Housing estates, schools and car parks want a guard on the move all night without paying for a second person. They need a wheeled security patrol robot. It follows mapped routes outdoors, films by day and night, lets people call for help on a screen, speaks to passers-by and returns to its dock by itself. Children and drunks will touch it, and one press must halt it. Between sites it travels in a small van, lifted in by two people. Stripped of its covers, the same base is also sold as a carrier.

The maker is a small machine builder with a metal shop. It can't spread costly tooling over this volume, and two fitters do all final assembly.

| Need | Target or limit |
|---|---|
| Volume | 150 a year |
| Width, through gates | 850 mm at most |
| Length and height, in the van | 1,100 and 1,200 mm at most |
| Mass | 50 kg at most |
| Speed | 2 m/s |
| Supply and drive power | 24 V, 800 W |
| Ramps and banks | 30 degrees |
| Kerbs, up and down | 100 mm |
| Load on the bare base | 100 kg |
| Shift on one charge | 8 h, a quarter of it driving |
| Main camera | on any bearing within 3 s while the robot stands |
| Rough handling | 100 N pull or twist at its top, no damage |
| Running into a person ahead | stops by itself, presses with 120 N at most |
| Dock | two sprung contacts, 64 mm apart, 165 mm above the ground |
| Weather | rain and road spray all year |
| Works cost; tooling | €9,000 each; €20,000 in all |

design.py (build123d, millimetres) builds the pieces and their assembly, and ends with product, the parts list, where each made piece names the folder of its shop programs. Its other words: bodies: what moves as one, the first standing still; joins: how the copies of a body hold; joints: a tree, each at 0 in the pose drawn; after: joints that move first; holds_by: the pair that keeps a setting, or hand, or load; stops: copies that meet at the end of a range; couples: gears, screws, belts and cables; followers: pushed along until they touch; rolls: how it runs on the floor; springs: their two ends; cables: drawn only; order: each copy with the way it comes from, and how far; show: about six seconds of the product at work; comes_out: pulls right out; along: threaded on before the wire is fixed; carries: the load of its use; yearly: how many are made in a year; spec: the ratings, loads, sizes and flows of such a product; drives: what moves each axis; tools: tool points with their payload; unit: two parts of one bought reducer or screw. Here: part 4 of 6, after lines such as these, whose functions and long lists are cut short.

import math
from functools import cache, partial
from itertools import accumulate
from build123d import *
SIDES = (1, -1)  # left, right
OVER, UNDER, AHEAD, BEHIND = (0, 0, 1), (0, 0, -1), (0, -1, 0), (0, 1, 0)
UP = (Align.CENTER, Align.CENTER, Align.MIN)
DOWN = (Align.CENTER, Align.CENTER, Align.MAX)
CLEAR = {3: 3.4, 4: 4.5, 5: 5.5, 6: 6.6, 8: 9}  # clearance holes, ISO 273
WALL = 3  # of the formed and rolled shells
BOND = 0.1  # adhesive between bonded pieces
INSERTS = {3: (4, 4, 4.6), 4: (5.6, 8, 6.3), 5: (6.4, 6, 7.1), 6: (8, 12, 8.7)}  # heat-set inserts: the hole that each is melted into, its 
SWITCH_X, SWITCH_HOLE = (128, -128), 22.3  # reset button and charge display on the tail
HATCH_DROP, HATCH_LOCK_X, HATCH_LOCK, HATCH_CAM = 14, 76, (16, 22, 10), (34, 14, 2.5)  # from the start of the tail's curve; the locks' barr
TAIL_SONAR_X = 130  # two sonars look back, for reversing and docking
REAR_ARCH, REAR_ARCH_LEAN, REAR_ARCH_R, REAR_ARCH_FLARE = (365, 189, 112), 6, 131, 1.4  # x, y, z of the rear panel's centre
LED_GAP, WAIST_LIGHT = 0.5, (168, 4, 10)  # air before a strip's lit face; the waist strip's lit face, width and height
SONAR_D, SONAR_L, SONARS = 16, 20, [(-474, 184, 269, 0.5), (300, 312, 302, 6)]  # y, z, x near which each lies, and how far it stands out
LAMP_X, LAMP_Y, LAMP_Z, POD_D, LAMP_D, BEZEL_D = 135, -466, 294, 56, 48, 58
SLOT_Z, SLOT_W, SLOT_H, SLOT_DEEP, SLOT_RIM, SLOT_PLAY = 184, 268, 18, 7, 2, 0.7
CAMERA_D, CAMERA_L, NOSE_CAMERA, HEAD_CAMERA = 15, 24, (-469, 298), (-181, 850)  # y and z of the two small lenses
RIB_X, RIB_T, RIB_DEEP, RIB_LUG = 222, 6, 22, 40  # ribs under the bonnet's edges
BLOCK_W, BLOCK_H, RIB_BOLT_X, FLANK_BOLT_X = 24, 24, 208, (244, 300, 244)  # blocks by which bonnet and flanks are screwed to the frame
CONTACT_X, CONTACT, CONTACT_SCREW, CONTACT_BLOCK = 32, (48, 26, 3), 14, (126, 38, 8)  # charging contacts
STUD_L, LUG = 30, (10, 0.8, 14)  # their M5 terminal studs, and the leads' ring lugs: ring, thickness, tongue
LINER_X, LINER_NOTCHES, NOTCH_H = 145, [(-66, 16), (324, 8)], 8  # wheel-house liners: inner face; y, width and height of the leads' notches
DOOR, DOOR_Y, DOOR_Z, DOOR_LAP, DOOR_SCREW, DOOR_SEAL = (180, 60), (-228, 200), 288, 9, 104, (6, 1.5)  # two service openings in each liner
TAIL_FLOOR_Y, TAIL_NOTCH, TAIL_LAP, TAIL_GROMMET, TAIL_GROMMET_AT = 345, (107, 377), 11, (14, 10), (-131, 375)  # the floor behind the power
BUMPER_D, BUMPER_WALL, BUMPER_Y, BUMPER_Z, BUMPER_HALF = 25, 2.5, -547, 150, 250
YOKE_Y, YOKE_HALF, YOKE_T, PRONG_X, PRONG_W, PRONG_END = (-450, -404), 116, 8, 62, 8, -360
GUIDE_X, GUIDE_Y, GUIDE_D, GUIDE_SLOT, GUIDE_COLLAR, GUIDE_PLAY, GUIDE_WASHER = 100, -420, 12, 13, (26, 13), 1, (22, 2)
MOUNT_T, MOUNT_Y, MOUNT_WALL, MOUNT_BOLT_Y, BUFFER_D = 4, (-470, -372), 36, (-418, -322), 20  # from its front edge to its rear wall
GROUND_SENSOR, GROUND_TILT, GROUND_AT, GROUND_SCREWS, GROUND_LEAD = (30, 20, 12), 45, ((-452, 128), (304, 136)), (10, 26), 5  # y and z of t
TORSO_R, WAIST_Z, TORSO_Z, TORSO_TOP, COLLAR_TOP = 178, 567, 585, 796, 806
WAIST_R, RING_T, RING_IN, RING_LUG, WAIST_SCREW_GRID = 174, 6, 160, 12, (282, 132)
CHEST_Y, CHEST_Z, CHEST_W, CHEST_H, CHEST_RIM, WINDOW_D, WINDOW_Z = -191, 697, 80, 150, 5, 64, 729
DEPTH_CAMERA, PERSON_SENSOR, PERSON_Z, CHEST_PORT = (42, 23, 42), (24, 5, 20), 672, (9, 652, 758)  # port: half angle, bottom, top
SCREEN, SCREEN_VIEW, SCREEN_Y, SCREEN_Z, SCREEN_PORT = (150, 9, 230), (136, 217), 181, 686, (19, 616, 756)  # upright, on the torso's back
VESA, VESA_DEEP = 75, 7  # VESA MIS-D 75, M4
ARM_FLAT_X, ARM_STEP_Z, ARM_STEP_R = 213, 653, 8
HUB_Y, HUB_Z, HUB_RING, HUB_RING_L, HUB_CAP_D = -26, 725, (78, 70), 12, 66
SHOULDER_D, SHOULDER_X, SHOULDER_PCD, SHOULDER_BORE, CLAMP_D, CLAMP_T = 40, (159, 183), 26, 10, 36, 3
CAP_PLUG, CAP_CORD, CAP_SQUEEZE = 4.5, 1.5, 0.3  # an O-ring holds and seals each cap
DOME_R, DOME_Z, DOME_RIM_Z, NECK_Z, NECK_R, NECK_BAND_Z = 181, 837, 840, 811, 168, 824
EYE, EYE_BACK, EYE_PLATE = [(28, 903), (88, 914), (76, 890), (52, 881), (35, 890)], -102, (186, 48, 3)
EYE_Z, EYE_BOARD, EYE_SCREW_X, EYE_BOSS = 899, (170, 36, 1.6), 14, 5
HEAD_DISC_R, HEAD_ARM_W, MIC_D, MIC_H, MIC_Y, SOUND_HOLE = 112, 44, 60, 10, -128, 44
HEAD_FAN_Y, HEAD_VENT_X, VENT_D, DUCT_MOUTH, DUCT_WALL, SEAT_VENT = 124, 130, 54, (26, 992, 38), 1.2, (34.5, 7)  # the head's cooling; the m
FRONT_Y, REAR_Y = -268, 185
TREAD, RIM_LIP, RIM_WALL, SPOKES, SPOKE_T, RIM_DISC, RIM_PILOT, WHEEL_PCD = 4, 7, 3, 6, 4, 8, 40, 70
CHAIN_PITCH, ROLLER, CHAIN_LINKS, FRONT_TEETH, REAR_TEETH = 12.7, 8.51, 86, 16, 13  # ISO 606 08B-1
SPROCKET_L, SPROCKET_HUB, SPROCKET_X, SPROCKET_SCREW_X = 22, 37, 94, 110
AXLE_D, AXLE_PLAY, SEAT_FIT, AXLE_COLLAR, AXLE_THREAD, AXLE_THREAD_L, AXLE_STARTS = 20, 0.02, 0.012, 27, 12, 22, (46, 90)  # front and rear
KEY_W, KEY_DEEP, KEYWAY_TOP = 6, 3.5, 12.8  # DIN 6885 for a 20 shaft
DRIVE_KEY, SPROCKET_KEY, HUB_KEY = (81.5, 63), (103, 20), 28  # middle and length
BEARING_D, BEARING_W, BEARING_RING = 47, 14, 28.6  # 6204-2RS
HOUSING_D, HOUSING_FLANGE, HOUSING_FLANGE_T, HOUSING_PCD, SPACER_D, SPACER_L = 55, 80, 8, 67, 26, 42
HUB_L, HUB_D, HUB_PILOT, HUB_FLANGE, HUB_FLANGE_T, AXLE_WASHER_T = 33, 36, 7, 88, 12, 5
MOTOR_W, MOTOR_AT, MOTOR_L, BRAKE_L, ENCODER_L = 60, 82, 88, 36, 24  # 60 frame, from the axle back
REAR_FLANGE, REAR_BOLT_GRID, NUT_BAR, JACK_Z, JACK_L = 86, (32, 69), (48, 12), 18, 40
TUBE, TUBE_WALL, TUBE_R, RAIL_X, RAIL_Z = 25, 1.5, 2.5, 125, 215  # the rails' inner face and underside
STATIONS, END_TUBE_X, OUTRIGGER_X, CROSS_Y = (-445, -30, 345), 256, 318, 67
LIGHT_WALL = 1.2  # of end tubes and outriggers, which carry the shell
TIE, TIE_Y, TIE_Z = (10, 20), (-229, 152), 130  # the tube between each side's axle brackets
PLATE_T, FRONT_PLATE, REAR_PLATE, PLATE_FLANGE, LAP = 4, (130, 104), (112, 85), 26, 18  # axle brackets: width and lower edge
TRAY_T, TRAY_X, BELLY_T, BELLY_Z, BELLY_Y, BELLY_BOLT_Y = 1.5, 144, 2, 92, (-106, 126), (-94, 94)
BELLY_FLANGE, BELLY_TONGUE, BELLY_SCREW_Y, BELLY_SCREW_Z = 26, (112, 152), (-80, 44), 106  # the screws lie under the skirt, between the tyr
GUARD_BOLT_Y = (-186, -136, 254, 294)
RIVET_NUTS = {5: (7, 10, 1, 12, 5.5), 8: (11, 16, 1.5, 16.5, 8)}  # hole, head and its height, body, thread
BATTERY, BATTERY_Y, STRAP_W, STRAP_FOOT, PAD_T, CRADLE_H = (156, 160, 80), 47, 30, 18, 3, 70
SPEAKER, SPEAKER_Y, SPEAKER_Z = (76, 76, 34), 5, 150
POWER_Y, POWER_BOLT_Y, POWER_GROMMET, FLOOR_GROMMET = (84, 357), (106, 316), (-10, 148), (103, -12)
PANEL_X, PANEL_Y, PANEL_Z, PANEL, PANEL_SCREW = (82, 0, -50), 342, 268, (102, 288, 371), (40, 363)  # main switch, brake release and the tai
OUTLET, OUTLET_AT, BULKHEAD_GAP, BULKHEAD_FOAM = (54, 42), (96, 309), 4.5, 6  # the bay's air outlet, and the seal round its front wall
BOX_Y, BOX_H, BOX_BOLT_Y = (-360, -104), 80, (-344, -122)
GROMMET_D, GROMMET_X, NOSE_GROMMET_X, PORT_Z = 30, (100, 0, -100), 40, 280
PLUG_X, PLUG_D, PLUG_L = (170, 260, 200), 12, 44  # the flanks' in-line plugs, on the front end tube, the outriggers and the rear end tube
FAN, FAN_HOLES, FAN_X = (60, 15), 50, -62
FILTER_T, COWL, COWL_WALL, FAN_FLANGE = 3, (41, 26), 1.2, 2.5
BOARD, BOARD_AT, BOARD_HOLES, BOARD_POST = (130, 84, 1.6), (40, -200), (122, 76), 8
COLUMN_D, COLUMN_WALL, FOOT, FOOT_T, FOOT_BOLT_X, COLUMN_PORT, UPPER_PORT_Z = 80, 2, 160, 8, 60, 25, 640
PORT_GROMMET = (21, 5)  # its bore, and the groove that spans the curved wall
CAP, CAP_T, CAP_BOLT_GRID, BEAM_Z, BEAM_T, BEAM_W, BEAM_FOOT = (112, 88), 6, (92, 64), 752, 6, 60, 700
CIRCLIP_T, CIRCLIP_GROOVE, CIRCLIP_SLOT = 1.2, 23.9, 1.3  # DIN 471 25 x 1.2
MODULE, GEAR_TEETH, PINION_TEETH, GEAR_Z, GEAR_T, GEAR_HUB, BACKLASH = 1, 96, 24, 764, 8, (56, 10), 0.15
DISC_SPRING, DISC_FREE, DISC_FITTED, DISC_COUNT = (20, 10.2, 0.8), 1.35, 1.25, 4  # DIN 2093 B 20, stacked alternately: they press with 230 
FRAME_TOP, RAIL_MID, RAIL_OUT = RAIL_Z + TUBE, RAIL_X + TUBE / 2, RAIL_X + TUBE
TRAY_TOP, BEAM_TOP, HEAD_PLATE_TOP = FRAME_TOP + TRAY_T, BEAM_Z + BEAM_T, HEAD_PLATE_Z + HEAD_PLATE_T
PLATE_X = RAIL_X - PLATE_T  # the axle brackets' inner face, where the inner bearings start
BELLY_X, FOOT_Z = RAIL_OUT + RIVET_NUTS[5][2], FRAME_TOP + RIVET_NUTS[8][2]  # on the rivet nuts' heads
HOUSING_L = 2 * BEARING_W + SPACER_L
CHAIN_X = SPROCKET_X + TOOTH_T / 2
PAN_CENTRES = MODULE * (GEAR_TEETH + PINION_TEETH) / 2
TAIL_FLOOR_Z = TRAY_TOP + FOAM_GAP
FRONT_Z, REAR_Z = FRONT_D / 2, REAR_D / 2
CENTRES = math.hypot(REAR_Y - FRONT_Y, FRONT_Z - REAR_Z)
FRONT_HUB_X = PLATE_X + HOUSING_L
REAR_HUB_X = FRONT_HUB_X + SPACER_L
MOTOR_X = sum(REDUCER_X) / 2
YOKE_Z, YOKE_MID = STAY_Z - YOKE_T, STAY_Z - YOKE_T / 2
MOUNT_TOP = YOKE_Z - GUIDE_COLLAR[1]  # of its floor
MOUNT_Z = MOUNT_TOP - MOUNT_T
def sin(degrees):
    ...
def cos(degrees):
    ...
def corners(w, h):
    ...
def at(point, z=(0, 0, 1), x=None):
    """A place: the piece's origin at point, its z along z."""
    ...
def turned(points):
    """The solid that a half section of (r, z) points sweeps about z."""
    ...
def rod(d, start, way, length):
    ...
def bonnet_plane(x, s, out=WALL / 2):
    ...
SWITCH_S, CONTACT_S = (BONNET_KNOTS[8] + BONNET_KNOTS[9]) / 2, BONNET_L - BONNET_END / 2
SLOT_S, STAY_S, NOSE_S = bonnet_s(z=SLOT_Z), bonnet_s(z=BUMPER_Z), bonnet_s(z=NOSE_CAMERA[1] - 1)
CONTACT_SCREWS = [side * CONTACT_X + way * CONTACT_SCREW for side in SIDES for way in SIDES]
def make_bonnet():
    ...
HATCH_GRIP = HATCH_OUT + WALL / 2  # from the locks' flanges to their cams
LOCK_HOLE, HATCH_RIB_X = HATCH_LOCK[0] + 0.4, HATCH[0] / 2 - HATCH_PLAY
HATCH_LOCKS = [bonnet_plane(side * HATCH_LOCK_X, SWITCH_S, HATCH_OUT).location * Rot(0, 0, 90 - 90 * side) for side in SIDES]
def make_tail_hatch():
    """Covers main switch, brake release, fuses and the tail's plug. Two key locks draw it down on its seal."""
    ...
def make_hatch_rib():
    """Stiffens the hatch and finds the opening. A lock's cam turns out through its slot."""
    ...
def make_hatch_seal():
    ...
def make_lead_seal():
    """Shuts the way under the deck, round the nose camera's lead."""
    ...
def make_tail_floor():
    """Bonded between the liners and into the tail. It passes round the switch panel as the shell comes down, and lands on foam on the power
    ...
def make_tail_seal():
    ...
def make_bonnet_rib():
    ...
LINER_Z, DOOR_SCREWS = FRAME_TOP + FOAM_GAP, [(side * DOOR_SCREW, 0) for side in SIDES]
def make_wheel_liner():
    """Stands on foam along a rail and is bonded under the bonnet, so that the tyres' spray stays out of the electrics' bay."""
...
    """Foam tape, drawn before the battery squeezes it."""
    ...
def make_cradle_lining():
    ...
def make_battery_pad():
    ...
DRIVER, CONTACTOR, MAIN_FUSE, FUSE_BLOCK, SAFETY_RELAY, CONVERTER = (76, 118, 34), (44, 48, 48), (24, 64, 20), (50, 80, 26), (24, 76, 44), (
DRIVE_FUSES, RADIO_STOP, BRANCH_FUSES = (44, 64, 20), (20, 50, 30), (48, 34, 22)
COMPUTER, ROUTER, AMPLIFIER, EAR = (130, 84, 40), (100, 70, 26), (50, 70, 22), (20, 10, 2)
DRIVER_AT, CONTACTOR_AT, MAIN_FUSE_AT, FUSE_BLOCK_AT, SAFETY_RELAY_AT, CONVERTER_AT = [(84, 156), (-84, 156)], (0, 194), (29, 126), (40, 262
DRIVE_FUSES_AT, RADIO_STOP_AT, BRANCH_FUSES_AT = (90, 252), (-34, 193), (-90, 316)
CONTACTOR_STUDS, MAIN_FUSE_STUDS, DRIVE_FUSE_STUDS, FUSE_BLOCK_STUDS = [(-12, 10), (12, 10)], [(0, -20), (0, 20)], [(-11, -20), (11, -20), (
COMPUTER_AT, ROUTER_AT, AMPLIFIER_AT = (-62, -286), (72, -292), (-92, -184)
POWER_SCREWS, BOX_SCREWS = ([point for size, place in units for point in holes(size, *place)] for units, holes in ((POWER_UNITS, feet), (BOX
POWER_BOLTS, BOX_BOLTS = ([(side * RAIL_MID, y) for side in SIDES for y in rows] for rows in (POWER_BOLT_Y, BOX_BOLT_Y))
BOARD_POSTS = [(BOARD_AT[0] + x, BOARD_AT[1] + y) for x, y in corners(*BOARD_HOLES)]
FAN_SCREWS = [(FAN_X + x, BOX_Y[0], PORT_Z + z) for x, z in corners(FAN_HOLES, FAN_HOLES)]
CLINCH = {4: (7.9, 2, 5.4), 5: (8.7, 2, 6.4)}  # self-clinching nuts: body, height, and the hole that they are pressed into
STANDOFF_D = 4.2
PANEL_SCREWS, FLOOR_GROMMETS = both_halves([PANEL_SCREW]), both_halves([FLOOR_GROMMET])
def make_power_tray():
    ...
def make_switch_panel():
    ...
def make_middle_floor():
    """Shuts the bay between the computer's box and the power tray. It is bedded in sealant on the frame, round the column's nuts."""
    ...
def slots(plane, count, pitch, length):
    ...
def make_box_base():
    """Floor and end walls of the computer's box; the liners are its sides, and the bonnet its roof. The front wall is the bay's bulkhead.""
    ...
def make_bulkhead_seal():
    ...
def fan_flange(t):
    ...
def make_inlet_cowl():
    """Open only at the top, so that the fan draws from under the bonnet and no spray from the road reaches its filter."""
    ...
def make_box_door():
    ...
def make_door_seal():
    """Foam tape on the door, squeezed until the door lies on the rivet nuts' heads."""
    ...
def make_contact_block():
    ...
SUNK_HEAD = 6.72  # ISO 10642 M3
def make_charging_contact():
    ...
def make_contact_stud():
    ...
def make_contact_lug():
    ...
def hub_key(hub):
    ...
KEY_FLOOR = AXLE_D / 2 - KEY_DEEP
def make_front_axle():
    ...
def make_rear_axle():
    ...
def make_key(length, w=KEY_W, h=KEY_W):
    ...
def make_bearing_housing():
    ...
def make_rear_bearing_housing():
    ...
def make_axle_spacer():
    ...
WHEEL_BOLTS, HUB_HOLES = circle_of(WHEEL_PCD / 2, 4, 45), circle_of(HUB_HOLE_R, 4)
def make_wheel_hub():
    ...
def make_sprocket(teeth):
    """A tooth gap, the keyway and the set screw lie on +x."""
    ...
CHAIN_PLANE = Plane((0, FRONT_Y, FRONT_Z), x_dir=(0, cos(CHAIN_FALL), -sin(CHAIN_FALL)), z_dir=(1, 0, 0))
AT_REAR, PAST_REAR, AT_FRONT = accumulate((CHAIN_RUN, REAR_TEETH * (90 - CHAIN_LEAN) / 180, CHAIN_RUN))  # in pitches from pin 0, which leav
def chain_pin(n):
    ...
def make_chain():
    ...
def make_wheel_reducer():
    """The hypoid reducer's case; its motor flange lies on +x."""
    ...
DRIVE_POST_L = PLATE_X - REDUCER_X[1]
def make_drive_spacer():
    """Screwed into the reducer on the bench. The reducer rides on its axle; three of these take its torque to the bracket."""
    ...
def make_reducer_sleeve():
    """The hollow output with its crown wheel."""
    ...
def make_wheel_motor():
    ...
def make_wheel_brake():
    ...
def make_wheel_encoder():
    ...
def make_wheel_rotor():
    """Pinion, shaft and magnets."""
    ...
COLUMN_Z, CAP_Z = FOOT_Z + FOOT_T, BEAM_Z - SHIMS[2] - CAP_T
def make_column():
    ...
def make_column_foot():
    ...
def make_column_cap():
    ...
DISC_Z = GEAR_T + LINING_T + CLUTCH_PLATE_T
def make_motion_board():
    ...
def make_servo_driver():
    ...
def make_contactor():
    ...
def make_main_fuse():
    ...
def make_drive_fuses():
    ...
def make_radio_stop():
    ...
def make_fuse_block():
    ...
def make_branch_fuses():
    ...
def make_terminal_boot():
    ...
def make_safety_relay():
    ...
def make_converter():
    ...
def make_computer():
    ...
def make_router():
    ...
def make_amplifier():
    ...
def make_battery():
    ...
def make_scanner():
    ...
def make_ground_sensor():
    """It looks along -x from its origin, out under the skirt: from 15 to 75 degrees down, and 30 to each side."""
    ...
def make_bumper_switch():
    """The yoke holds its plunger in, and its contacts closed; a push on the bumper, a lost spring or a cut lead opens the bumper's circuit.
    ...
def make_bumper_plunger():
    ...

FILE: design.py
@cache
def make_bumper_buffer():
    with BuildPart() as buffer:
        add(puck(BUFFER_D, BUFFER_L, 2))
        with Locations(at((0, 0, 0), UNDER)):  # M6
            Hole(3, 8)
    return buffer.part


@cache
def make_speaker():
    w, h, deep = SPEAKER
    with BuildPart() as speaker:
        with BuildSketch():
            RectangleRounded(w, h, 8)
        extrude(amount=deep)
        with Locations((0, 0, deep)):
            Cone(10, w / 2 - 6, 8, align=DOWN, mode=Mode.SUBTRACT)
        with Locations(*[at((x, y, 0), (0, 0, -1)) for x, y in SPEAKER_SCREWS]):  # M4
            Hole(2, 10)
    return speaker.part


@cache
def make_fan_filter():
    """Its frame and grille; the mat between them isn't drawn"""
    with BuildPart() as frame:
        add(fan_flange(FILTER_T))
        extrude(slots(Plane.XY, 5, 10, 40), FILTER_T, mode=Mode.SUBTRACT)
    return frame.part


@cache
def make_vent_filter(w, h):
    with BuildPart() as frame:
        with BuildSketch():
            RectangleRounded(w, h, 4)
        extrude(amount=FILTER_T)
        extrude(slots(Plane.XY, 5, 10, h - 6), FILTER_T, mode=Mode.SUBTRACT)
    return frame.part


@cache
def make_fan():
    side, deep = FAN
    with BuildPart() as fan:
        with BuildSketch():
            RectangleRounded(side, side, 4)
            Circle(side / 2 - 1.5, mode=Mode.SUBTRACT)
            with PolarLocations(side / 3, 7):
                Rectangle(side / 3 - 1, 1.5)
            Circle(side / 4)
            with Locations(*corners(FAN_HOLES, FAN_HOLES)):  # M4
                Circle(2, mode=Mode.SUBTRACT)
        extrude(amount=deep)
    return fan.part


def puck(d, h, edge):
    with BuildPart() as unit:
        Cylinder(d / 2, h, align=UP)
        fillet(unit.edges().group_by(Axis.Z)[-1], edge)
    return unit.part


ANTENNA, ANTENNA_AT, SHOULDER_LED = (56, 14), (-60, 358), (54, 1.6)  # the antenna's y and z, inside the left liner
SHOULDER_LED_X = ARM_FLAT_X + HUB_RING_L - CAP_PLUG


def make_antenna():
    return puck(*ANTENNA, 6)


def make_microphones():
    return puck(MIC_D, MIC_H, 2)


@cache
def make_shoulder_led():
    return puck(*SHOULDER_LED, 0.5)


@cache
def make_sonar():
    r = SONAR_D / 2 - BOND
    return turned([(0, -0.6), (r - 2, -0.6), (r - 1.5, 0), (r, 0), (r, -SONAR_L), (0, -SONAR_L)])


@cache
def make_camera():
    r = CAMERA_D / 2 - BOND
    return turned([(0, -0.5), (3, -1.5), (r - 2, -1.5), (r - 1, 0), (r, 0), (r, -CAMERA_L), (0, -CAMERA_L)])


def make_waist_light():
    """Taped by its foot to the pedestal's ring; its lit face looks outward, at the opal ring."""
    r, w, h = WAIST_LIGHT
    return make_ring(2 * (r - w), 2 * r, 0, h)


def make_depth_camera():
    w, deep, h = DEPTH_CAMERA
    with BuildPart() as camera:
        with BuildSketch():
            RectangleRounded(w, h, 6)
        extrude(amount=deep)
        with Locations(*[(side * 9, 0, deep) for side in SIDES]):
            Hole(4, 1)
        with Locations(*[at((x, 0, 0), (0, 0, -1)) for x, _ in DEPTH_SCREWS]):  # M3
            Hole(1.5, 7)
    return camera.part


def make_person_sensor():
    w, t, h = PERSON_SENSOR
    with BuildPart() as sensor:
        Box(w, h, t, align=UP)
    return sensor.part


def make_screen():
    w, deep, h = SCREEN
    with BuildPart() as screen:
        with BuildSketch():
            RectangleRounded(w, h, 4)
        extrude(amount=deep)
        with Locations((0, 0, deep)):
            Box(*SCREEN_VIEW, 1, mode=Mode.SUBTRACT)
        with Locations(*[at((x, y, 0), (0, 0, -1)) for x, y in corners(VESA, VESA)]):  # M4
            Hole(2, VESA_DEEP)
    return screen.part


@cache
def make_switch_body():
    """Collar and M22 x 1.5 barrel of a panel switch; the panel's face is z = 0."""
    return turned([(0, -13), (11, -13), (11, 0), (14.75, 0), (14.75, 10), (13.75, 11), (9.1, 11), (9.1, 5), (0, 5)])


@cache
def make_switch_nut():
    with BuildPart() as nut:
        with BuildSketch(Plane.XY.offset(-WALL)):
            Circle(14.5)
            with PolarLocations(14.5, 12):
                Circle(1.4, mode=Mode.SUBTRACT)
            Circle(11, mode=Mode.SUBTRACT)
        extrude(amount=-6)
    return nut.part


SWITCH_BLOCK = (30, 38, 34)


@cache
def make_switch_contacts():
    with BuildPart() as contacts:
        with Locations((0, 0, -13)):
            Box(*SWITCH_BLOCK, align=DOWN)
        fillet(contacts.edges().filter_by(Axis.Z), 2)
    return contacts.part


def make_stop_button():
    with BuildPart() as button:
        with Locations((0, 0, 20)):
            Cylinder(20, 19, align=UP)
        fillet(button.edges().group_by(Axis.Z)[-1], 9)
        add(rod(18, (0, 0, 10), (0, 0, 1), 12))
    return button.part


def make_switch_knob():
    with BuildPart() as knob:
        add(turned([(0, 5.1), (9, 5.1), (9, 11.2), (13, 11.2), (13, 15), (0, 15)]))
        with BuildSketch(Plane.XY.offset(15)):
            SlotOverall(34, 9)
        extrude(amount=14)
    return knob.part


DISPLAY_L = 40


@cache
def make_panel_unit():
    """The charge display, the reset button and the brake release share this case."""
    return turned([(0, -DISPLAY_L), (10, -DISPLAY_L), (10, -13), (11, -13), (11, 0), (14.5, 0), (14.5, 7), (12.5, 9), (0, 9)])


TAIL_PLUG = (20, 26)  # how far the socket reaches behind its panel, and the angled plug before it


def make_tail_plug():
    back, out = TAIL_PLUG
    return turned([(0, -back), (9, -back), (9, -13), (11, -13), (11, 0), (14, 0), (14, 3), (12, 3), (12, 14), (9, 14), (9, out - 1), (8, out), (0, out)])


@cache
def make_hatch_lock():
    barrel, flange, bore = (d / 2 for d in HATCH_LOCK)
    return turned([(bore + 0.05, 0.2 - HATCH_GRIP), (barrel, 0.2 - HATCH_GRIP), (barrel, 0), (flange, 0), (flange, 6), (flange - 2, 8), (bore + 0.05, 8)])


@cache
def make_lock_cylinder():
    with BuildPart() as cylinder:
        add(rod(HATCH_LOCK[2], (0, 0, -HATCH_GRIP), OVER, HATCH_GRIP + 9))
        add(rod(HATCH_LOCK[2] + 4, (0, 0, 8), OVER, 1))
        with Locations((0, 0, 9)):  # the keyhole
            Box(7, 1.6, 12, align=DOWN, mode=Mode.SUBTRACT)
    return cylinder.part


@cache
def make_lock_nut():
    with BuildPart() as nut:
        add(hexagon(HATCH_LOCK[0] + 4, -WALL - 4, -WALL))
        Hole(HATCH_LOCK[0] / 2)
    return nut.part


@cache
def make_lock_cam():
    reach, w, t = HATCH_CAM
    with BuildPart() as cam:
        with BuildSketch(Plane.XY.offset(-HATCH_GRIP)):
            with Locations(((reach - w / 2) / 2, 0)):
                SlotOverall(reach + w / 2, w)
        extrude(amount=-t)
        chamfer(cam.edges().group_by(Axis.Z)[-1], 1.2)  # leads it under the bonnet's edge
    return cam.part


@cache
def make_grommet(hole=GROMMET_D, bore=24, panel=TRAY_T, lip=3.5):
    r = hole / 2
    return turned([(bore / 2, 2.2), (r + lip - 0.5, 2.2), (r + lip, 0), (r, 0), (r, -panel), (r + lip, -panel), (r + lip - 0.5, -panel - 2.2), (bore / 2, -panel - 2.2)])


PLUG_H = PLUG_D / 2 + 1  # from the holder's back to the axis of its plug and socket, which lies along x


@cache
def make_flank_plug():
    with BuildPart() as plug:
        Box(16, 16, 2, align=UP)
        Box(8, PLUG_D + 2, 2 * PLUG_H, align=UP)
        add(rod(PLUG_D, (-PLUG_L / 2, 0, PLUG_H), (1, 0, 0), PLUG_L))
    return plug.part


# ================================================================ Standard parts

SCREW_HEADS = {"ISO4762": {3: (5.5, 3, 2.5), 4: (7, 4, 3), 5: (8.5, 5, 4), 6: (10, 6, 5), 8: (13, 8, 6)}, "ISO7380": {3: (5.7, 1.65, 2), 4: (7.6, 2.2, 2.5), 5: (9.5, 2.75, 3), 6: (10.5, 3.3, 4)}, "ISO10642": {3: (SUNK_HEAD, 0, 2)}}
WAIST_WASHER = (5.5, 18, 2)  # DIN 440
NUTS = {3: (5.5, 2.4, 4), 5: (8, 4.7, 6.2), 6: (10, 5.2, 7), 10: (16, 5, 5), 12: (18, 10.8, 14.4)}  # across flats, hexagon, height


def hexagon(across, z0, z1):
    with BuildPart() as prism:
        with BuildSketch(Plane.XY.offset(z0)):
            RegularPolygon(across / 2, 6, major_radius=False)
        extrude(amount=z1 - z0)
    return prism.part


@cache
def make_screw(standard, d, length):
    head, high, key = SCREW_HEADS[standard][d]
    r = head / 2
    crown = {"ISO4762": [(d / 2, 0), (r, 0), (r, high - d / 12), (r - d / 12, high)], "ISO7380": [(d / 2, 0), (r, 0), (r, 0.15 * high), (0.75 * r, 0.7 * high), (0.42 * r, high)], "ISO10642": [(d / 2, d / 2 - r), (r, 0)]}[standard]
    with BuildPart() as screw:
        add(turned([(0, -length), (0.4 * d, -length), (d / 2, d / 10 - length), *crown, (0, high)]))
        add(hexagon(key, high - 0.4 * d, high), mode=Mode.SUBTRACT)
    return screw.part


@cache
def make_jack_screw():
    with BuildPart() as screw:
        add(turned([(0, -JACK_L), (2.4, -JACK_L), (3, 0.6 - JACK_L), (3, 0), (0, 0)]))
        add(hexagon(NUTS[6][0], 0, 4))
    return screw.part


@cache
def make_jack_nut():
    with BuildPart() as nut:
        add(hexagon(NUTS[6][0], 0, 3))
        Hole(3)
    return nut.part


@cache
def make_set_screw(d, length):
    with BuildPart() as screw:
        add(turned([(0, -length), (0.4 * d, -length), (d / 2, d / 10 - length), (d / 2, 0), (0, 0)]))
        add(hexagon(d / 2, -0.39 * length, 0), mode=Mode.SUBTRACT)
    return screw.part


@cache
def make_nut(d):
    across, flats, high = NUTS[d]
    with BuildPart() as nut:
        add(hexagon(across, 0, flats))
        Cylinder(0.45 * across, high, align=UP)
        Hole(d / 2)
    return nut.part


@cache
def make_ring(bore, outside, z0, z1):
    """A washer, spacer, insert or bearing ring."""
    return turned([(bore / 2, z0), (outside / 2, z0), (outside / 2, z1), (bore / 2, z1)])


@cache
def make_stud_nut():
    across, high, _ = NUTS[5]
    with BuildPart() as nut:
        add(hexagon(across, 0, high))
        Hole(2.5)
    return nut.part


@cache
def make_insert(d):
    """Drawn at the size of its hole, without the knurl that melts into the wall"""
    hole, length, _ = INSERTS[d]
    return make_ring(d, hole, -length, 0)


@cache
def make_clinch_nut(d):
    body, high, shank = CLINCH[d]
    return turned([(d / 2, -0.9), (shank / 2, -0.9), (shank / 2, 0), (body / 2, 0), (body / 2, high), (d / 2, high)])


@cache
def make_rivet_nut(d):
    hole, head, high, body, threaded = RIVET_NUTS[d]
    neck, r = 0.56 * d, hole / 2
    return turned([(neck, high), (head / 2, high), (head / 2, 0), (r, 0), (r, 0.4 - body), (r - 0.4, -body), (d / 2, -body), (d / 2, threaded - body), (neck, threaded - body)])


@cache
def make_cable_bush():
    r = SHOULDER_BORE / 2
    return turned([(r - 1, -1), (r + 2.5, -1), (r + 2.5, 0), (r + 0.02, 0), (r + 0.02, BEAM_T), (r - 0.05, BEAM_T), (r - 0.05, 2 * BEAM_T), (r - 1, 2 * BEAM_T)])


@cache
def make_standoff(length):
    with BuildPart() as standoff:
        add(hexagon(7, 0, length))
        with Locations(at((0, 0, 0), (0, 0, -1)), (0, 0, length)):  # M4
            Hole(2, 10)
    return standoff.part


def make_circlip():
    r = CIRCLIP_GROOVE / 2
    with BuildPart() as clip:
        with BuildSketch():
            with Locations((0, 0.6)):
                Circle(r + 2.4)
            with Locations((0, -r - 1)):
                RectangleRounded(12, 6, 1)
            Circle(r, mode=Mode.SUBTRACT)
            Rectangle(4.2, 2 * r, align=(Align.CENTER, Align.MAX), mode=Mode.SUBTRACT)
            with GridLocations(8.2, 0, 2, 1), Locations((0, -r - 1.7)):
                Circle(1, mode=Mode.SUBTRACT)
        extrude(amount=CIRCLIP_T)
    return clip.part


# ================================================================ Places

HERE, ALONG_Y = Location(), Rot(0, 0, 90)


def sideways(side, x, y, z):
    """A place whose z points outward and whose y points up."""
    return at((side * x, y, z), (side, 0, 0), (0, side, 0))


def lying(points, z, way=OVER):
    return [at((x, y, z), way) for x, y in points]


def facing(x, y, z, way):
    """A place whose z points ahead or behind and whose y points up."""
    return at((x, y, z), way, (-way[1], 0, 0))


def both_sides(planes):
    return [Plane((side * p.origin.X, p.origin.Y, p.origin.Z), z_dir=(side * p.z_dir.X, p.z_dir.Y, p.z_dir.Z)) for p in planes for side in SIDES]


WHEELS = [(side, y, z) for y, z in ((FRONT_Y, FRONT_Z), (REAR_Y, REAR_Z)) for side in SIDES]
KEY_WAYS = [(CHAIN_PLANE.x_dir * pin.X + CHAIN_PLANE.y_dir * pin.Y).normalized() for pin in (chain_pin(0), chain_pin(math.ceil(AT_REAR)) - Vector(CENTRES, 0))]
STUBS = [sideways(side, PLATE_X, y, z) for side, y, z in WHEELS]
AXLES = [at((0, y, z), (side, 0, 0), KEY_WAYS[k // 2]) for k, (side, y, z) in enumerate(WHEELS)]
HUB_XS = [FRONT_HUB_X] * 2 + [REAR_HUB_X] * 2
HUBS = [place * Pos(0, 0, x) for place, x in zip(AXLES, HUB_XS)]
TYRES = [at((side * (x + HUB_L + RIM_DISC / 2), y, z), (side, 0, 0), UNDER) for (side, y, z), x in zip(WHEELS, HUB_XS)]
REDUCERS = [at((0, FRONT_Y, FRONT_Z), (side, 0, 0), BEHIND) for side in SIDES]
MOTORS = [at((side * MOTOR_X, FRONT_Y + MOTOR_AT, FRONT_Z), BEHIND, OVER) for side in SIDES]
RIB_BOLTS, FLANK_BOLTS = ([(side * x, y) for side in SIDES for x, y in zip(row, STATIONS)] for row in ([RIB_BOLT_X] * 3, FLANK_BOLT_X))
JACKS = [at((side * (PLATE_X + JACK_Z), REAR_Y, REAR_Z), AHEAD) for side in SIDES]
GROUND_WALLS = (MOUNT_T, TRAY_T)  # the front pair sits on the bumper's mount, the rear pair on the chain guard
GROUND_PLACES = [at((side * (BELLY_X + t), y, z), (side, 0, 0), (0, way * cos(GROUND_TILT), sin(GROUND_TILT))) for (y, z), way, t in zip(GROUND_AT, SIDES, GROUND_WALLS) for side in SIDES]
BOOTS = [Pos(place[0] + x, place[1] + y, TRAY_TOP + size[2]) for size, place, studs in (
    (CONTACTOR, CONTACTOR_AT, CONTACTOR_STUDS), (MAIN_FUSE, MAIN_FUSE_AT, MAIN_FUSE_STUDS), (DRIVE_FUSES, DRIVE_FUSES_AT, DRIVE_FUSE_STUDS), (FUSE_BLOCK, FUSE_BLOCK_AT, FUSE_BLOCK_STUDS)) for x, y in studs]
DOORS = [sideways(side, LINER_X + WALL, y, DOOR_Z) for side in SIDES for y in DOOR_Y]
DOOR_SEAT = RIVET_NUTS[5][2]
DRIVE_POSTS = [place * Pos(x, y, 0) for place, side in zip(STUBS, SIDES) for x, y in REDUCER_BOLTS if side * x < 1]  # none behind the axle
REAR_PANELS = [at((side * REAR_ARCH[0], *REAR_ARCH[1:]), (side * cos(REAR_ARCH_LEAN), 0, sin(REAR_ARCH_LEAN)), (0, side, 0)) for side in SIDES]
SONAR_PLACES = both_sides(sonar_planes()) + [bonnet_plane(side * TAIL_SONAR_X, CONTACT_S).offset(0.5) for side in SIDES]
SWITCH_PLANE, RELEASE_PLANE, PLUG_PLANE = (Plane((x, PANEL_Y, PANEL_Z), x_dir=(1, 0, 0), z_dir=BEHIND) for x in PANEL_X)
RESET_PLANE, DISPLAY_PLANE = (bonnet_plane(x, SWITCH_S) for x in SWITCH_X)
ON_SHEET = Pos(0, 0, WALL - TRAY_T)  # a switch's nut behind the thin panel
STOP, RELEASE, SWITCH, RESET, DISPLAY, TAIL = (plane.location for plane in (STOP_PLANE, RELEASE_PLANE, SWITCH_PLANE, RESET_PLANE, DISPLAY_PLANE, bonnet_plane(0, CONTACT_S)))
CONTACT_TOP = CONTACT_BLOCK[2] + CONTACT[2]
STUDS = [TAIL * at((side * CONTACT_X, 0, -WALL), UNDER, (1, 0, 0)) for side in SIDES]  # on the bonnet's inner face
LUG_Z = NUTS[5][1]
TRIPS = lying(TRIP_AT, MOUNT_TOP)
SHOULDERS = [at((0, HUB_Y, HUB_Z), (side, 0, 0), (0, side, 0)) for side in SIDES]
PINION_TURN = Rot(0, 0, 180 / PINION_TEETH)
PINION, GEAR = Pos(0, PAN_CENTRES, GEAR_Z) * PINION_TURN, Pos(0, 0, GEAR_Z)
DISCS = [PINION * at((0, 0, DISC_Z + (k + k % 2) * DISC_FITTED), UNDER if k % 2 else OVER) for k in range(DISC_COUNT)]
EYE_BOARD_Y = EYE_BACK + EYE_PLATE[2] + EYE_BOSS
BOARD_Z = FRAME_TOP + BOARD_POST
GROMMETS = [facing(NOSE_GROMMET_X, BOX_Y[0], PORT_Z, AHEAD), *[facing(x, BOX_Y[1], PORT_Z, BEHIND) for x in GROMMET_X], Pos(*POWER_GROMMET, TRAY_TOP), *lying(FLOOR_GROMMETS, TRAY_TOP)]
PORTS = [facing(0, way[1] * COLUMN_D / 2, z, way) for way in (AHEAD, BEHIND) for z in (PORT_Z, UPPER_PORT_Z)]
FLANK_PLUGS = [Plane(point, x_dir=(side, 0, 0), z_dir=way) for side in SIDES for point, way in (
    ((side * PLUG_X[0], STATIONS[0], RAIL_Z), UNDER), ((side * PLUG_X[1], STATIONS[1] - TUBE / 2, RAIL_MID_Z), AHEAD), ((side * PLUG_X[2], STATIONS[2] - TUBE / 2, RAIL_MID_Z), AHEAD))]


def keyed(middle, floor=KEY_FLOOR):
    return at((floor, 0, middle), (1, 0, 0), OVER)


if __name__ == "__main__":
    socket, button = partial(make_screw, "ISO4762"), partial(make_screw, "ISO7380")
    assembly = Compound(children=[
        *[Pos(side * RAIL_MID, 0, RAIL_MID_Z) * ALONG_Y * make_rail() for side in SIDES],  # Rail
        *[Pos(0, y, RAIL_MID_Z) * make_end_tube() for y in STATIONS[::2]],  # End tube
        *[Pos(0, side * CROSS_Y, RAIL_MID_Z) * make_cross_tube() for side in SIDES],  # Cross tube
        *[at((0, STATIONS[1], RAIL_MID_Z), OVER, (side, 0, 0)) * make_outrigger() for side in SIDES],  # Outrigger
        *[place * make_front_axle_bracket() for place in STUBS[:2]],  # Front axle bracket
        *[place * make_rear_axle_bracket() for place in STUBS[2:]],  # Rear axle bracket
        *[Pos(side * (PLATE_X - TIE[0] / 2), 0, TIE_Z) * ALONG_Y * make_axle_tie() for side in SIDES],  # Axle tie
        *[place * make_front_axle() for place in AXLES[:2]],  # Front axle
        *[place * make_rear_axle() for place in AXLES[2:]],  # Rear axle
        *[place * make_bearing_housing() for place in STUBS[:2]],  # Bearing housing
        *[place * make_rear_bearing_housing() for place in STUBS[2:]],  # Rear bearing housing
        *[place * Pos(0, 0, z) * make_ring(AXLE_D, BEARING_RING, 0, BEARING_W) for z in (0, HOUSING_L - BEARING_W) for place in STUBS],  # Axle bearing inner ring
        *[place * Pos(0, 0, z) * make_ring(BEARING_RING + 0.2, BEARING_D, 0, BEARING_W) for z in (0, HOUSING_L - BEARING_W) for place in STUBS],  # Axle bearing outer ring
        *[place * Pos(0, 0, z) * make_axle_spacer() for z, places in ((BEARING_W, STUBS), (HOUSING_L, STUBS[2:])) for place in places],  # Axle spacer
        *[place * Pos(x, y, PLATE_T + HOUSING_FLANGE_T) * socket(5, 16) for place in STUBS[:2] for x, y in HOUSING_BOLTS],  # Housing screw
        *[place * Pos(x, y, PLATE_T + HOUSING_FLANGE_T) * socket(5, 20) for place in STUBS[2:] for x, y in REAR_BOLTS],  # Rear housing screw

        *[place * Pos(0, way * REAR_BOLT_GRID[1] / 2, -PLATE_T) * make_nut_bar() for place in STUBS[2:] for way in SIDES],  # Nut bar
        *[place * Pos(0, 0, HOUSING_D / 2 + JACK_L) * make_jack_screw() for place in JACKS],  # Jack screw
        *[place * Pos(0, 0, REAR_PLATE[0] / 2) * make_jack_nut() for place in JACKS],  # Jack nut
        *[place * keyed(DRIVE_KEY[0]) * make_key(DRIVE_KEY[1]) for place in AXLES[:2]],  # Drive key
        *[place * keyed(SPROCKET_KEY[0]) * make_key(SPROCKET_KEY[1]) for place in AXLES[2:]],  # Sprocket key
        *[place * keyed(hub_key(x)[0]) * make_key(HUB_KEY) for place, x in zip(AXLES, HUB_XS)],  # Hub key
        *[place * Pos(0, 0, SPROCKET_X) * make_sprocket(FRONT_TEETH) for place in AXLES[:2]],  # Front sprocket
        *[place * Pos(0, 0, SPROCKET_X) * make_sprocket(REAR_TEETH) for place in AXLES[2:]],  # Rear sprocket
        *[place * at((KEY_FLOOR + KEY_W + 6, 0, SPROCKET_SCREW_X), (1, 0, 0)) * make_set_screw(6, 6) for place in AXLES],  # Sprocket screw
        *[CHAIN_PLANE.offset(side * CHAIN_X).location * make_chain() for side in SIDES],  # Chain
        *[place * make_wheel_reducer() for place in REDUCERS],  # Wheel reducer
        *[place * make_reducer_sleeve() for place in AXLES[:2]],  # Reducer sleeve
        *[place * make_wheel_motor() for place in MOTORS],  # Wheel motor
        *[place * make_wheel_rotor() for place in MOTORS],  # Wheel motor rotor
        *[place * make_wheel_brake() for place in MOTORS],  # Wheel brake
        *[place * make_wheel_encoder() for place in MOTORS],  # Wheel encoder
        *[place * Pos(0, 0, -DRIVE_POST_L) * make_drive_spacer() for place in DRIVE_POSTS],  # Drive spacer
        *[place * Pos(0, 0, PLATE_T) * socket(6, 12) for place in DRIVE_POSTS],  # Drive screw
        *[place * make_wheel_hub() for place in HUBS],  # Wheel hub
        *[place * Pos(0, 0, HUB_L + HUB_PILOT) * make_ring(13, 35, 0, AXLE_WASHER_T) for place in HUBS],  # Axle washer
        *[place * Pos(0, 0, HUB_L + HUB_PILOT + AXLE_WASHER_T) * make_nut(12) for place in HUBS],  # Axle nut
        *[place * Pos(0, 0, HUB_L + RIM_DISC / 2) * make_front_rim() for place in HUBS[:2]],  # Front rim
        *[place * Pos(0, 0, HUB_L + RIM_DISC / 2) * make_rear_rim() for place in HUBS[2:]],  # Rear rim
        *[place * make_front_tyre() for place in TYRES[:2]],  # Front tyre
        *[place * make_rear_tyre() for place in TYRES[2:]],  # Rear tyre
        *[place * Pos(x, y, HUB_L + RIM_DISC) * socket(8, 20) for place in HUBS for x, y in WHEEL_BOLTS],  # Wheel bolt
        *[Pos(x, 0, 0) * make_belly_wall() for x in (BELLY_X, -BELLY_X - BELLY_T)],  # Belly wall
        HERE * make_belly_tray(),  # Belly tray-1
        *[at((side * (BELLY_X - BELLY_T), y, BELLY_SCREW_Z), (-side, 0, 0)) * make_clinch_nut(5) for side in SIDES for y in BELLY_SCREW_Y],  # Belly nut
        *[sideways(side, BELLY_X + BELLY_T, y, BELLY_SCREW_Z) * button(5, 10) for side in SIDES for y in BELLY_SCREW_Y],  # Belly screw
        HERE * make_battery_cradle(),  # Battery cradle-1
        *[sideways(side, CRADLE_IN, BATTERY_Y, BATTERY_Z + BATTERY[2] / 2) * make_cradle_lining() for side in SIDES],  # Cradle lining
        Pos(0, BATTERY_Y, PAD_Z) * make_battery_pad(),  # Battery pad-1
        Pos(0, BATTERY_Y, BATTERY_Z) * make_battery(),  # Battery-1
        HERE * make_battery_strap(),  # Battery strap-1
        HERE * make_strap_lining(),  # Strap lining-1
        *[place * button(5, 16) for place in lying(STRAP_BOLTS, BELLY_Z, UNDER)],  # Strap bolt
        *[place * make_nut(5) for place in lying(STRAP_BOLTS, PAD_Z + TRAY_T)],  # Strap nut
        *[sideways(side, BELLY_X + BELLY_T, SPEAKER_Y, SPEAKER_Z) * make_speaker() for side in SIDES],  # Speaker
        *[at((side * BELLY_X, SPEAKER_Y + y, SPEAKER_Z), (-side, 0, 0)) * button(4, 10) for side in SIDES for y, _ in SPEAKER_SCREWS],  # Speaker screw
        HERE * make_front_guard(),  # Front guard-1
        HERE * make_rear_guard(),  # Rear guard-1
        *[sideways(side, RAIL_OUT, y, RAIL_MID_Z) * make_rivet_nut(5) for side in SIDES for y in RAIL_NUT_Y],  # Rail nut
        *[sideways(side, BELLY_X + BELLY_T, y, RAIL_MID_Z) * button(5, 16) for side in SIDES for y in BELLY_BOLT_Y],  # Belly bolt
        *[sideways(side, BELLY_X + TRAY_T, y, RAIL_MID_Z) * button(5, 16) for side in SIDES for y in GUARD_BOLT_Y],  # Guard bolt
        HERE * make_power_tray(),  # Power tray-1
        *[Pos(*place, TRAY_TOP) * make_servo_driver() for place in DRIVER_AT],  # Servo driver
        Pos(*CONTACTOR_AT, TRAY_TOP) * make_contactor(),  # Contactor-1
        Pos(*MAIN_FUSE_AT, TRAY_TOP) * make_main_fuse(),  # Main fuse-1
        Pos(*FUSE_BLOCK_AT, TRAY_TOP) * make_fuse_block(),  # Fuse block-1
        Pos(*SAFETY_RELAY_AT, TRAY_TOP) * make_safety_relay(),  # Safety relay-1
        Pos(*CONVERTER_AT, TRAY_TOP) * make_converter(),  # Converter-1
        Pos(*DRIVE_FUSES_AT, TRAY_TOP) * make_drive_fuses(),  # Drive fuses-1
        Pos(*RADIO_STOP_AT, TRAY_TOP) * make_radio_stop(),  # Radio stop-1
        Pos(*BRANCH_FUSES_AT, TRAY_TOP) * make_branch_fuses(),  # Branch fuses-1
        *[place * make_terminal_boot() for place in BOOTS],  # Terminal boot
        HERE * make_switch_panel(),  # Switch panel-1
        *[place * make_clinch_nut(4) for place in lying(PANEL_SCREWS, TRAY_TOP + TRAY_T)],  # Panel nut
        Pos(*OUTLET_AT, TRAY_TOP) * make_vent_filter(*OUTLET),  # Outlet filter-1
        *[place * button(4, 8) for place in lying(POWER_SCREWS + PANEL_SCREWS, FRAME_TOP, UNDER)],  # Power unit screw
        *[place * make_clinch_nut(5) for place in lying(POWER_BOLTS + BOX_BOLTS, TRAY_TOP)],  # Tray nut
        *[place * socket(5, 8) for place in lying(POWER_BOLTS + BOX_BOLTS, FRAME_TOP - TUBE_WALL, UNDER)],  # Tray bolt
        HERE * make_box_base(),  # Box base-1
        HERE * make_bulkhead_seal(),  # Bulkhead seal-1
        Pos(0, 0, FRAME_TOP) * make_middle_floor(),  # Middle floor-1
        *[place * make_grommet() for place in GROMMETS],  # Grommet
        Pos(*COMPUTER_AT, TRAY_TOP) * make_computer(),  # Computer-1
        Pos(*ROUTER_AT, TRAY_TOP) * make_router(),  # Router-1
        Pos(*AMPLIFIER_AT, TRAY_TOP) * make_amplifier(),  # Amplifier-1
        *[place * make_clinch_nut(4) for place in lying(BOX_SCREWS, FRAME_TOP, UNDER)],  # Box unit nut
        *[place * button(4, 8) for place in lying(BOX_SCREWS, TRAY_TOP + EAR[2])],  # Box unit screw
        *[place * make_ring(3, STANDOFF_D, 0, BOARD_POST) for place in lying(BOARD_POSTS, FRAME_TOP)],  # Board post
        Pos(*BOARD_AT, BOARD_Z) * make_motion_board(),  # Motion board-1
        *[place * button(3, 6) for place in lying(BOARD_POSTS, BOARD_Z + BOARD[2])],  # Board screw
        facing(FAN_X, BOX_Y[0] + TRAY_T, PORT_Z, BEHIND) * make_fan(),  # Fan-1
        *[place * make_fan_filter() for place in (facing(FAN_X, BOX_Y[0], PORT_Z, AHEAD), Pos(0, HEAD_FAN_Y, NECK_Z + WALL))],  # Fan filter
        facing(FAN_X, BOX_Y[0] - FILTER_T, PORT_Z, AHEAD) * make_inlet_cowl(),  # Inlet cowl-1
        *[at(point, AHEAD) * Pos(0, 0, FILTER_T + FAN_FLANGE) * button(4, 16) for point in FAN_SCREWS],  # Fan screw
        *[Pos(x, 0, 0) * make_wheel_liner() for x in (LINER_X, -LINER_X - WALL)],  # Wheel liner
        *[Pos(side * (LINER_X + WALL / 2), 0, 0) * make_liner_seal() for side in SIDES],  # Liner seal
        Pos(0, 0, TAIL_FLOOR_Z) * make_tail_floor(),  # Tail floor-1
        Pos(0, 0, TRAY_TOP) * make_tail_seal(),  # Tail seal-1
        Pos(*TAIL_GROMMET_AT, TAIL_FLOOR_Z + WALL) * make_grommet(*TAIL_GROMMET, WALL, 1.5),  # Tail grommet-1
        HERE * make_lead_seal(),  # Lead seal-1
        HERE * make_tail_hatch(),  # Tail hatch-1
        *[Pos(x, 0, 0) * make_hatch_rib() for x in (HATCH_RIB_X - RIB_T, -HATCH_RIB_X)],  # Hatch rib
        HERE * make_hatch_seal(),  # Hatch seal-1
        *[place * make_hatch_lock() for place in HATCH_LOCKS],  # Hatch lock
        *[place * make_lock_cylinder() for place in HATCH_LOCKS],  # Hatch lock cylinder
        *[place * make_lock_nut() for place in HATCH_LOCKS],  # Hatch lock nut
        *[place * make_lock_cam() for place in HATCH_LOCKS],  # Hatch lock cam
        *[place * Pos(0, 0, DOOR_SEAT) * make_box_door() for place in DOORS],  # Box door
        *[place * Pos(0, 0, DOOR_SEAT) * make_door_seal() for place in DOORS],  # Door seal
        *[place * Pos(x, y, 0) * make_rivet_nut(5) for place in DOORS for x, y in DOOR_SCREWS],  # Door nut
        *[place * Pos(x, y, DOOR_SEAT + TRAY_T) * button(5, 16) for place in DOORS for x, y in DOOR_SCREWS],  # Door screw
        *[plane.location * make_flank_plug() for plane in FLANK_PLUGS],  # Flank plug
        at((LINER_X, *ANTENNA_AT), (-1, 0, 0)) * make_antenna(),  # Antenna-1
        HERE * make_column(),  # Column-1
        Pos(0, 0, FOOT_Z) * make_column_foot(),  # Column foot-1
        Pos(0, 0, CAP_Z) * make_column_cap(),  # Column cap-1
        *[place * socket(8, 30) for place in lying(FOOT_BOLTS, COLUMN_Z)],  # Column bolt
        *[place * make_rivet_nut(8) for place in lying(FOOT_BOLTS, FRAME_TOP)],  # Column nut
        *[place * make_grommet(COLUMN_PORT, *PORT_GROMMET) for place in PORTS],  # Column grommet
        HERE * make_bonnet(),  # Bonnet-1
        *[Pos(x, 0, 0) * make_bonnet_rib() for x in (RIB_X, -RIB_X - RIB_T)],  # Bonnet rib
        *[place * make_rib_block() for place in lying(RIB_BOLTS, FRAME_TOP)],  # Rib block
        HERE * make_left_flank(),  # Left flank-1
        HERE * make_right_flank(),  # Right flank-1
        HERE * make_left_front_block(),  # Left front block-1
        HERE * make_left_middle_block(),  # Left middle block-1
        HERE * make_left_rear_block(),  # Left rear block-1
        HERE * make_right_front_block(),  # Right front block-1
        HERE * make_right_middle_block(),  # Right middle block-1
        HERE * make_right_rear_block(),  # Right rear block-1
        *[place * make_insert(6) for place in lying(RIB_BOLTS + FLANK_BOLTS, FRAME_TOP, UNDER)],  # Shell insert
        *[place * socket(6, 12) for place in lying(RIB_BOLTS, FRAME_TOP - LIGHT_WALL, UNDER)],  # Shell screw
        *[place * socket(6, 12) for place in lying(FLANK_BOLTS, FRAME_TOP - LIGHT_WALL, UNDER)],  # Flank screw
        HERE * make_left_front_arch_light(),  # Left front arch diffuser-1
        HERE * make_right_front_arch_light(),  # Right front arch diffuser-1
        HERE * make_left_front_arch_panel(),  # Left front arch panel-1
        HERE * make_right_front_arch_panel(),  # Right front arch panel-1
        HERE * make_left_rear_arch_light(),  # Left rear arch diffuser-1
        HERE * make_right_rear_arch_light(),  # Right rear arch diffuser-1
        *[place * make_rear_arch_panel() for place in REAR_PANELS],  # Rear arch panel
        HERE * make_left_front_led_strip(),  # Left front LED strip-1
        HERE * make_right_front_led_strip(),  # Right front LED strip-1
        *[place * make_rear_led_strip() for place in REAR_PANELS],  # Rear LED strip
        *[plane.location * make_sonar() for plane in SONAR_PLACES],  # Sonar
        HERE * make_slot_insert(),  # Slot insert-1
        bonnet_plane(0, SLOT_S).offset(-SLOT_DEEP - WALL).location * make_slot_window(),  # Slot window-1
        at((0, STATIONS[0], RAIL_Z), UNDER, (1, 0, 0)) * make_scanner(),  # Scanner-1
        *[Pos(x, STATIONS[0], RAIL_Z + LIGHT_WALL) * socket(4, 8) for x, _ in SCANNER_SCREWS],  # Scanner screw
        *[place * make_ground_sensor() for place in GROUND_PLACES],  # Ground sensor
        *[place * at((x, 0, -MOUNT_T), UNDER) * button(3, 10) for place in GROUND_PLACES[:2] for x in GROUND_SCREWS],  # Front sensor screw
        *[place * at((x, 0, -TRAY_T), UNDER) * button(3, 8) for place in GROUND_PLACES[2:] for x in GROUND_SCREWS],  # Rear sensor screw
        *[Pos(side * LAMP_X, 0, 0) * make_lamp_pod() for side in SIDES],  # Lamp pod
        *[at((side * LAMP_X, LAMP_Y, LAMP_Z), AHEAD) * make_lamp_bezel() for side in SIDES],  # Lamp bezel
        *[at((side * LAMP_X, LAMP_Y - 2, LAMP_Z), AHEAD) * make_headlamp() for side in SIDES],  # Headlamp
        *[at((side * LAMP_X, LAMP_Y + WALL, LAMP_Z), BEHIND) * make_nut(10) for side in SIDES],  # Lamp nut
        DECK_TOP.location * make_deck(),  # Deck-1
        HERE * make_deck_light(),  # Deck light-1
        at((0, *NOSE_CAMERA), AHEAD) * make_camera(),  # Nose camera-1
        DECK_TOP.location * make_pedestal(),  # Pedestal-1
        *[place * make_shell_ring() for place in (Pos(0, 0, WAIST_Z - RING_T), Pos(0, 0, TORSO_Z) * ALONG_Y)],  # Shell ring
        *[place * make_insert(5) for place in lying(WAIST_SCREWS, WAIST_Z)],  # Waist insert
        STOP * make_switch_body(),  # Stop button body-1
        STOP * make_stop_button(),  # Stop button head-1
        STOP * Pos(0, 0, -STOP_SAG) * make_switch_nut(),  # Stop button nut-1
        STOP * make_switch_contacts(),  # Stop button contacts-1
        SWITCH * make_switch_body(),  # Main switch body-1
        SWITCH * make_switch_knob(),  # Main switch knob-1
        SWITCH * ON_SHEET * make_switch_nut(),  # Main switch nut-1
        SWITCH * make_switch_contacts(),  # Main switch contacts-1
        RESET * make_panel_unit(),  # Reset button-1
        RESET * make_switch_nut(),  # Reset button nut-1
        RELEASE * make_panel_unit(),  # Brake release button-1
        RELEASE * ON_SHEET * make_switch_nut(),  # Brake release nut-1
        PLUG_PLANE.location * make_tail_plug(),  # Tail plug-1
        PLUG_PLANE.location * ON_SHEET * make_switch_nut(),  # Tail plug nut-1
        DISPLAY * make_panel_unit(),  # Charge display-1
        DISPLAY * make_switch_nut(),  # Charge display nut-1
        TAIL * make_contact_block(),  # Contact block-1
        *[TAIL * Pos(side * CONTACT_X, 0, CONTACT_BLOCK[2]) * make_charging_contact() for side in SIDES],  # Charging contact
        *[TAIL * Pos(x, 0, CONTACT_TOP) * make_screw("ISO10642", 3, 20) for x in CONTACT_SCREWS],  # Contact screw
        *[TAIL * at((x, 0, -WALL), UNDER) * make_nut(3) for x in CONTACT_SCREWS],  # Contact nut
        *[TAIL * Pos(side * CONTACT_X, 0, CONTACT_TOP) * make_contact_stud() for side in SIDES],  # Contact stud
        *[place * Pos(0, 0, z) * make_stud_nut() for z in (0, LUG_Z + LUG[1]) for place in STUDS],  # Stud nut
        *[place * Pos(0, 0, LUG_Z) * make_contact_lug() for place in STUDS],  # Contact lug
        Pos(0, BUMPER_Y, BUMPER_Z) * make_bumper(),  # Bumper-1
        Pos(0, 0, BUMPER_Z) * make_bumper_stay(),  # Bumper stay-1
        *[sideways(side, BUMPER_HALF, BUMPER_Y, BUMPER_Z) * make_bumper_cap() for side in SIDES],  # Bumper cap
        *[place * socket(6, 16) for place in lying(STAY_BOLTS, YOKE_Z, UNDER)],  # Stay screw
        Pos(0, 0, YOKE_Z) * make_bumper_yoke(),  # Bumper yoke-1
        HERE * make_bumper_mount(),  # Bumper mount-1
        *[sideways(side, BELLY_X + MOUNT_T, y, RAIL_MID_Z) * button(5, 20) for side in SIDES for y in MOUNT_BOLT_Y],  # Mount bolt
        *[place * make_bumper_guide() for place in lying(GUIDES, MOUNT_TOP)],  # Bumper guide
        *[place * button(6, 40) for place in lying(GUIDES, MOUNT_Z, UNDER)],  # Guide bolt
        *[place * make_ring(CLEAR[6], GUIDE_WASHER[0], 0, GUIDE_WASHER[1]) for place in lying(GUIDES, MOUNT_TOP + GUIDE_L)],  # Guide washer
        *[place * make_nut(6) for place in lying(GUIDES, MOUNT_TOP + GUIDE_L + GUIDE_WASHER[1])],  # Guide nut
        *[at((side * PRONG_X, YOKE_Y[1], YOKE_MID), BEHIND) * make_bumper_spring() for side in SIDES],  # Bumper spring
        *[at((x, MOUNT_Y[1], BUFFER_Z), AHEAD) * make_bumper_buffer() for x, _ in GUIDES],  # Bumper buffer
        *[at((x, MOUNT_Y[1] + MOUNT_T, BUFFER_Z), BEHIND) * button(6, 10) for x, _ in GUIDES],  # Buffer screw
        *[place * make_bumper_switch() for place in TRIPS],  # Bumper switch
        *[place * make_bumper_plunger() for place in TRIPS],  # Bumper switch plunger

        *[place * button(3, 10) for place in lying(TRIP_SCREWS, MOUNT_Z, UNDER)],  # Bumper switch screw
        Pos(0, 0, WAIST_Z) * make_waist_ring(),  # Waist ring-1
        HERE * make_waist_seal(),  # Waist seal-1
        Pos(0, 0, WAIST_Z) * make_waist_light(),  # Waist light-1
        *[place * make_ring(CLEAR[5], 10, 0, TORSO_Z - WAIST_Z - WAIST_WASHER[2]) for place in lying(WAIST_SCREWS, WAIST_Z)],  # Waist spacer
        *[place * make_ring(*WAIST_WASHER[:2], 0, WAIST_WASHER[2]) for z in (TORSO_Z + RING_T, TORSO_Z - WAIST_WASHER[2]) for place in lying(WAIST_SCREWS, z)],  # Waist washer
        *[place * socket(5, 35) for place in lying(WAIST_SCREWS, TORSO_Z + RING_T + WAIST_WASHER[2])],  # Waist screw
        HERE * make_torso(),  # Torso-1
        HERE * make_chest_bezel(),  # Chest bezel-1
        facing(0, CHEST_FLOOR, CHEST_Z, AHEAD) * make_chest_plate(),  # Chest plate-1
        facing(0, CHEST_FLOOR, WINDOW_Z, AHEAD) * make_chest_window(),  # Chest window-1
        facing(0, DEPTH_BACK, WINDOW_Z, AHEAD) * make_depth_camera(),  # Depth camera-1
        *[at((x, DEPTH_BACK + WALL, z), BEHIND) * button(3, 8) for x, z in DEPTH_SCREWS],  # Depth camera screw
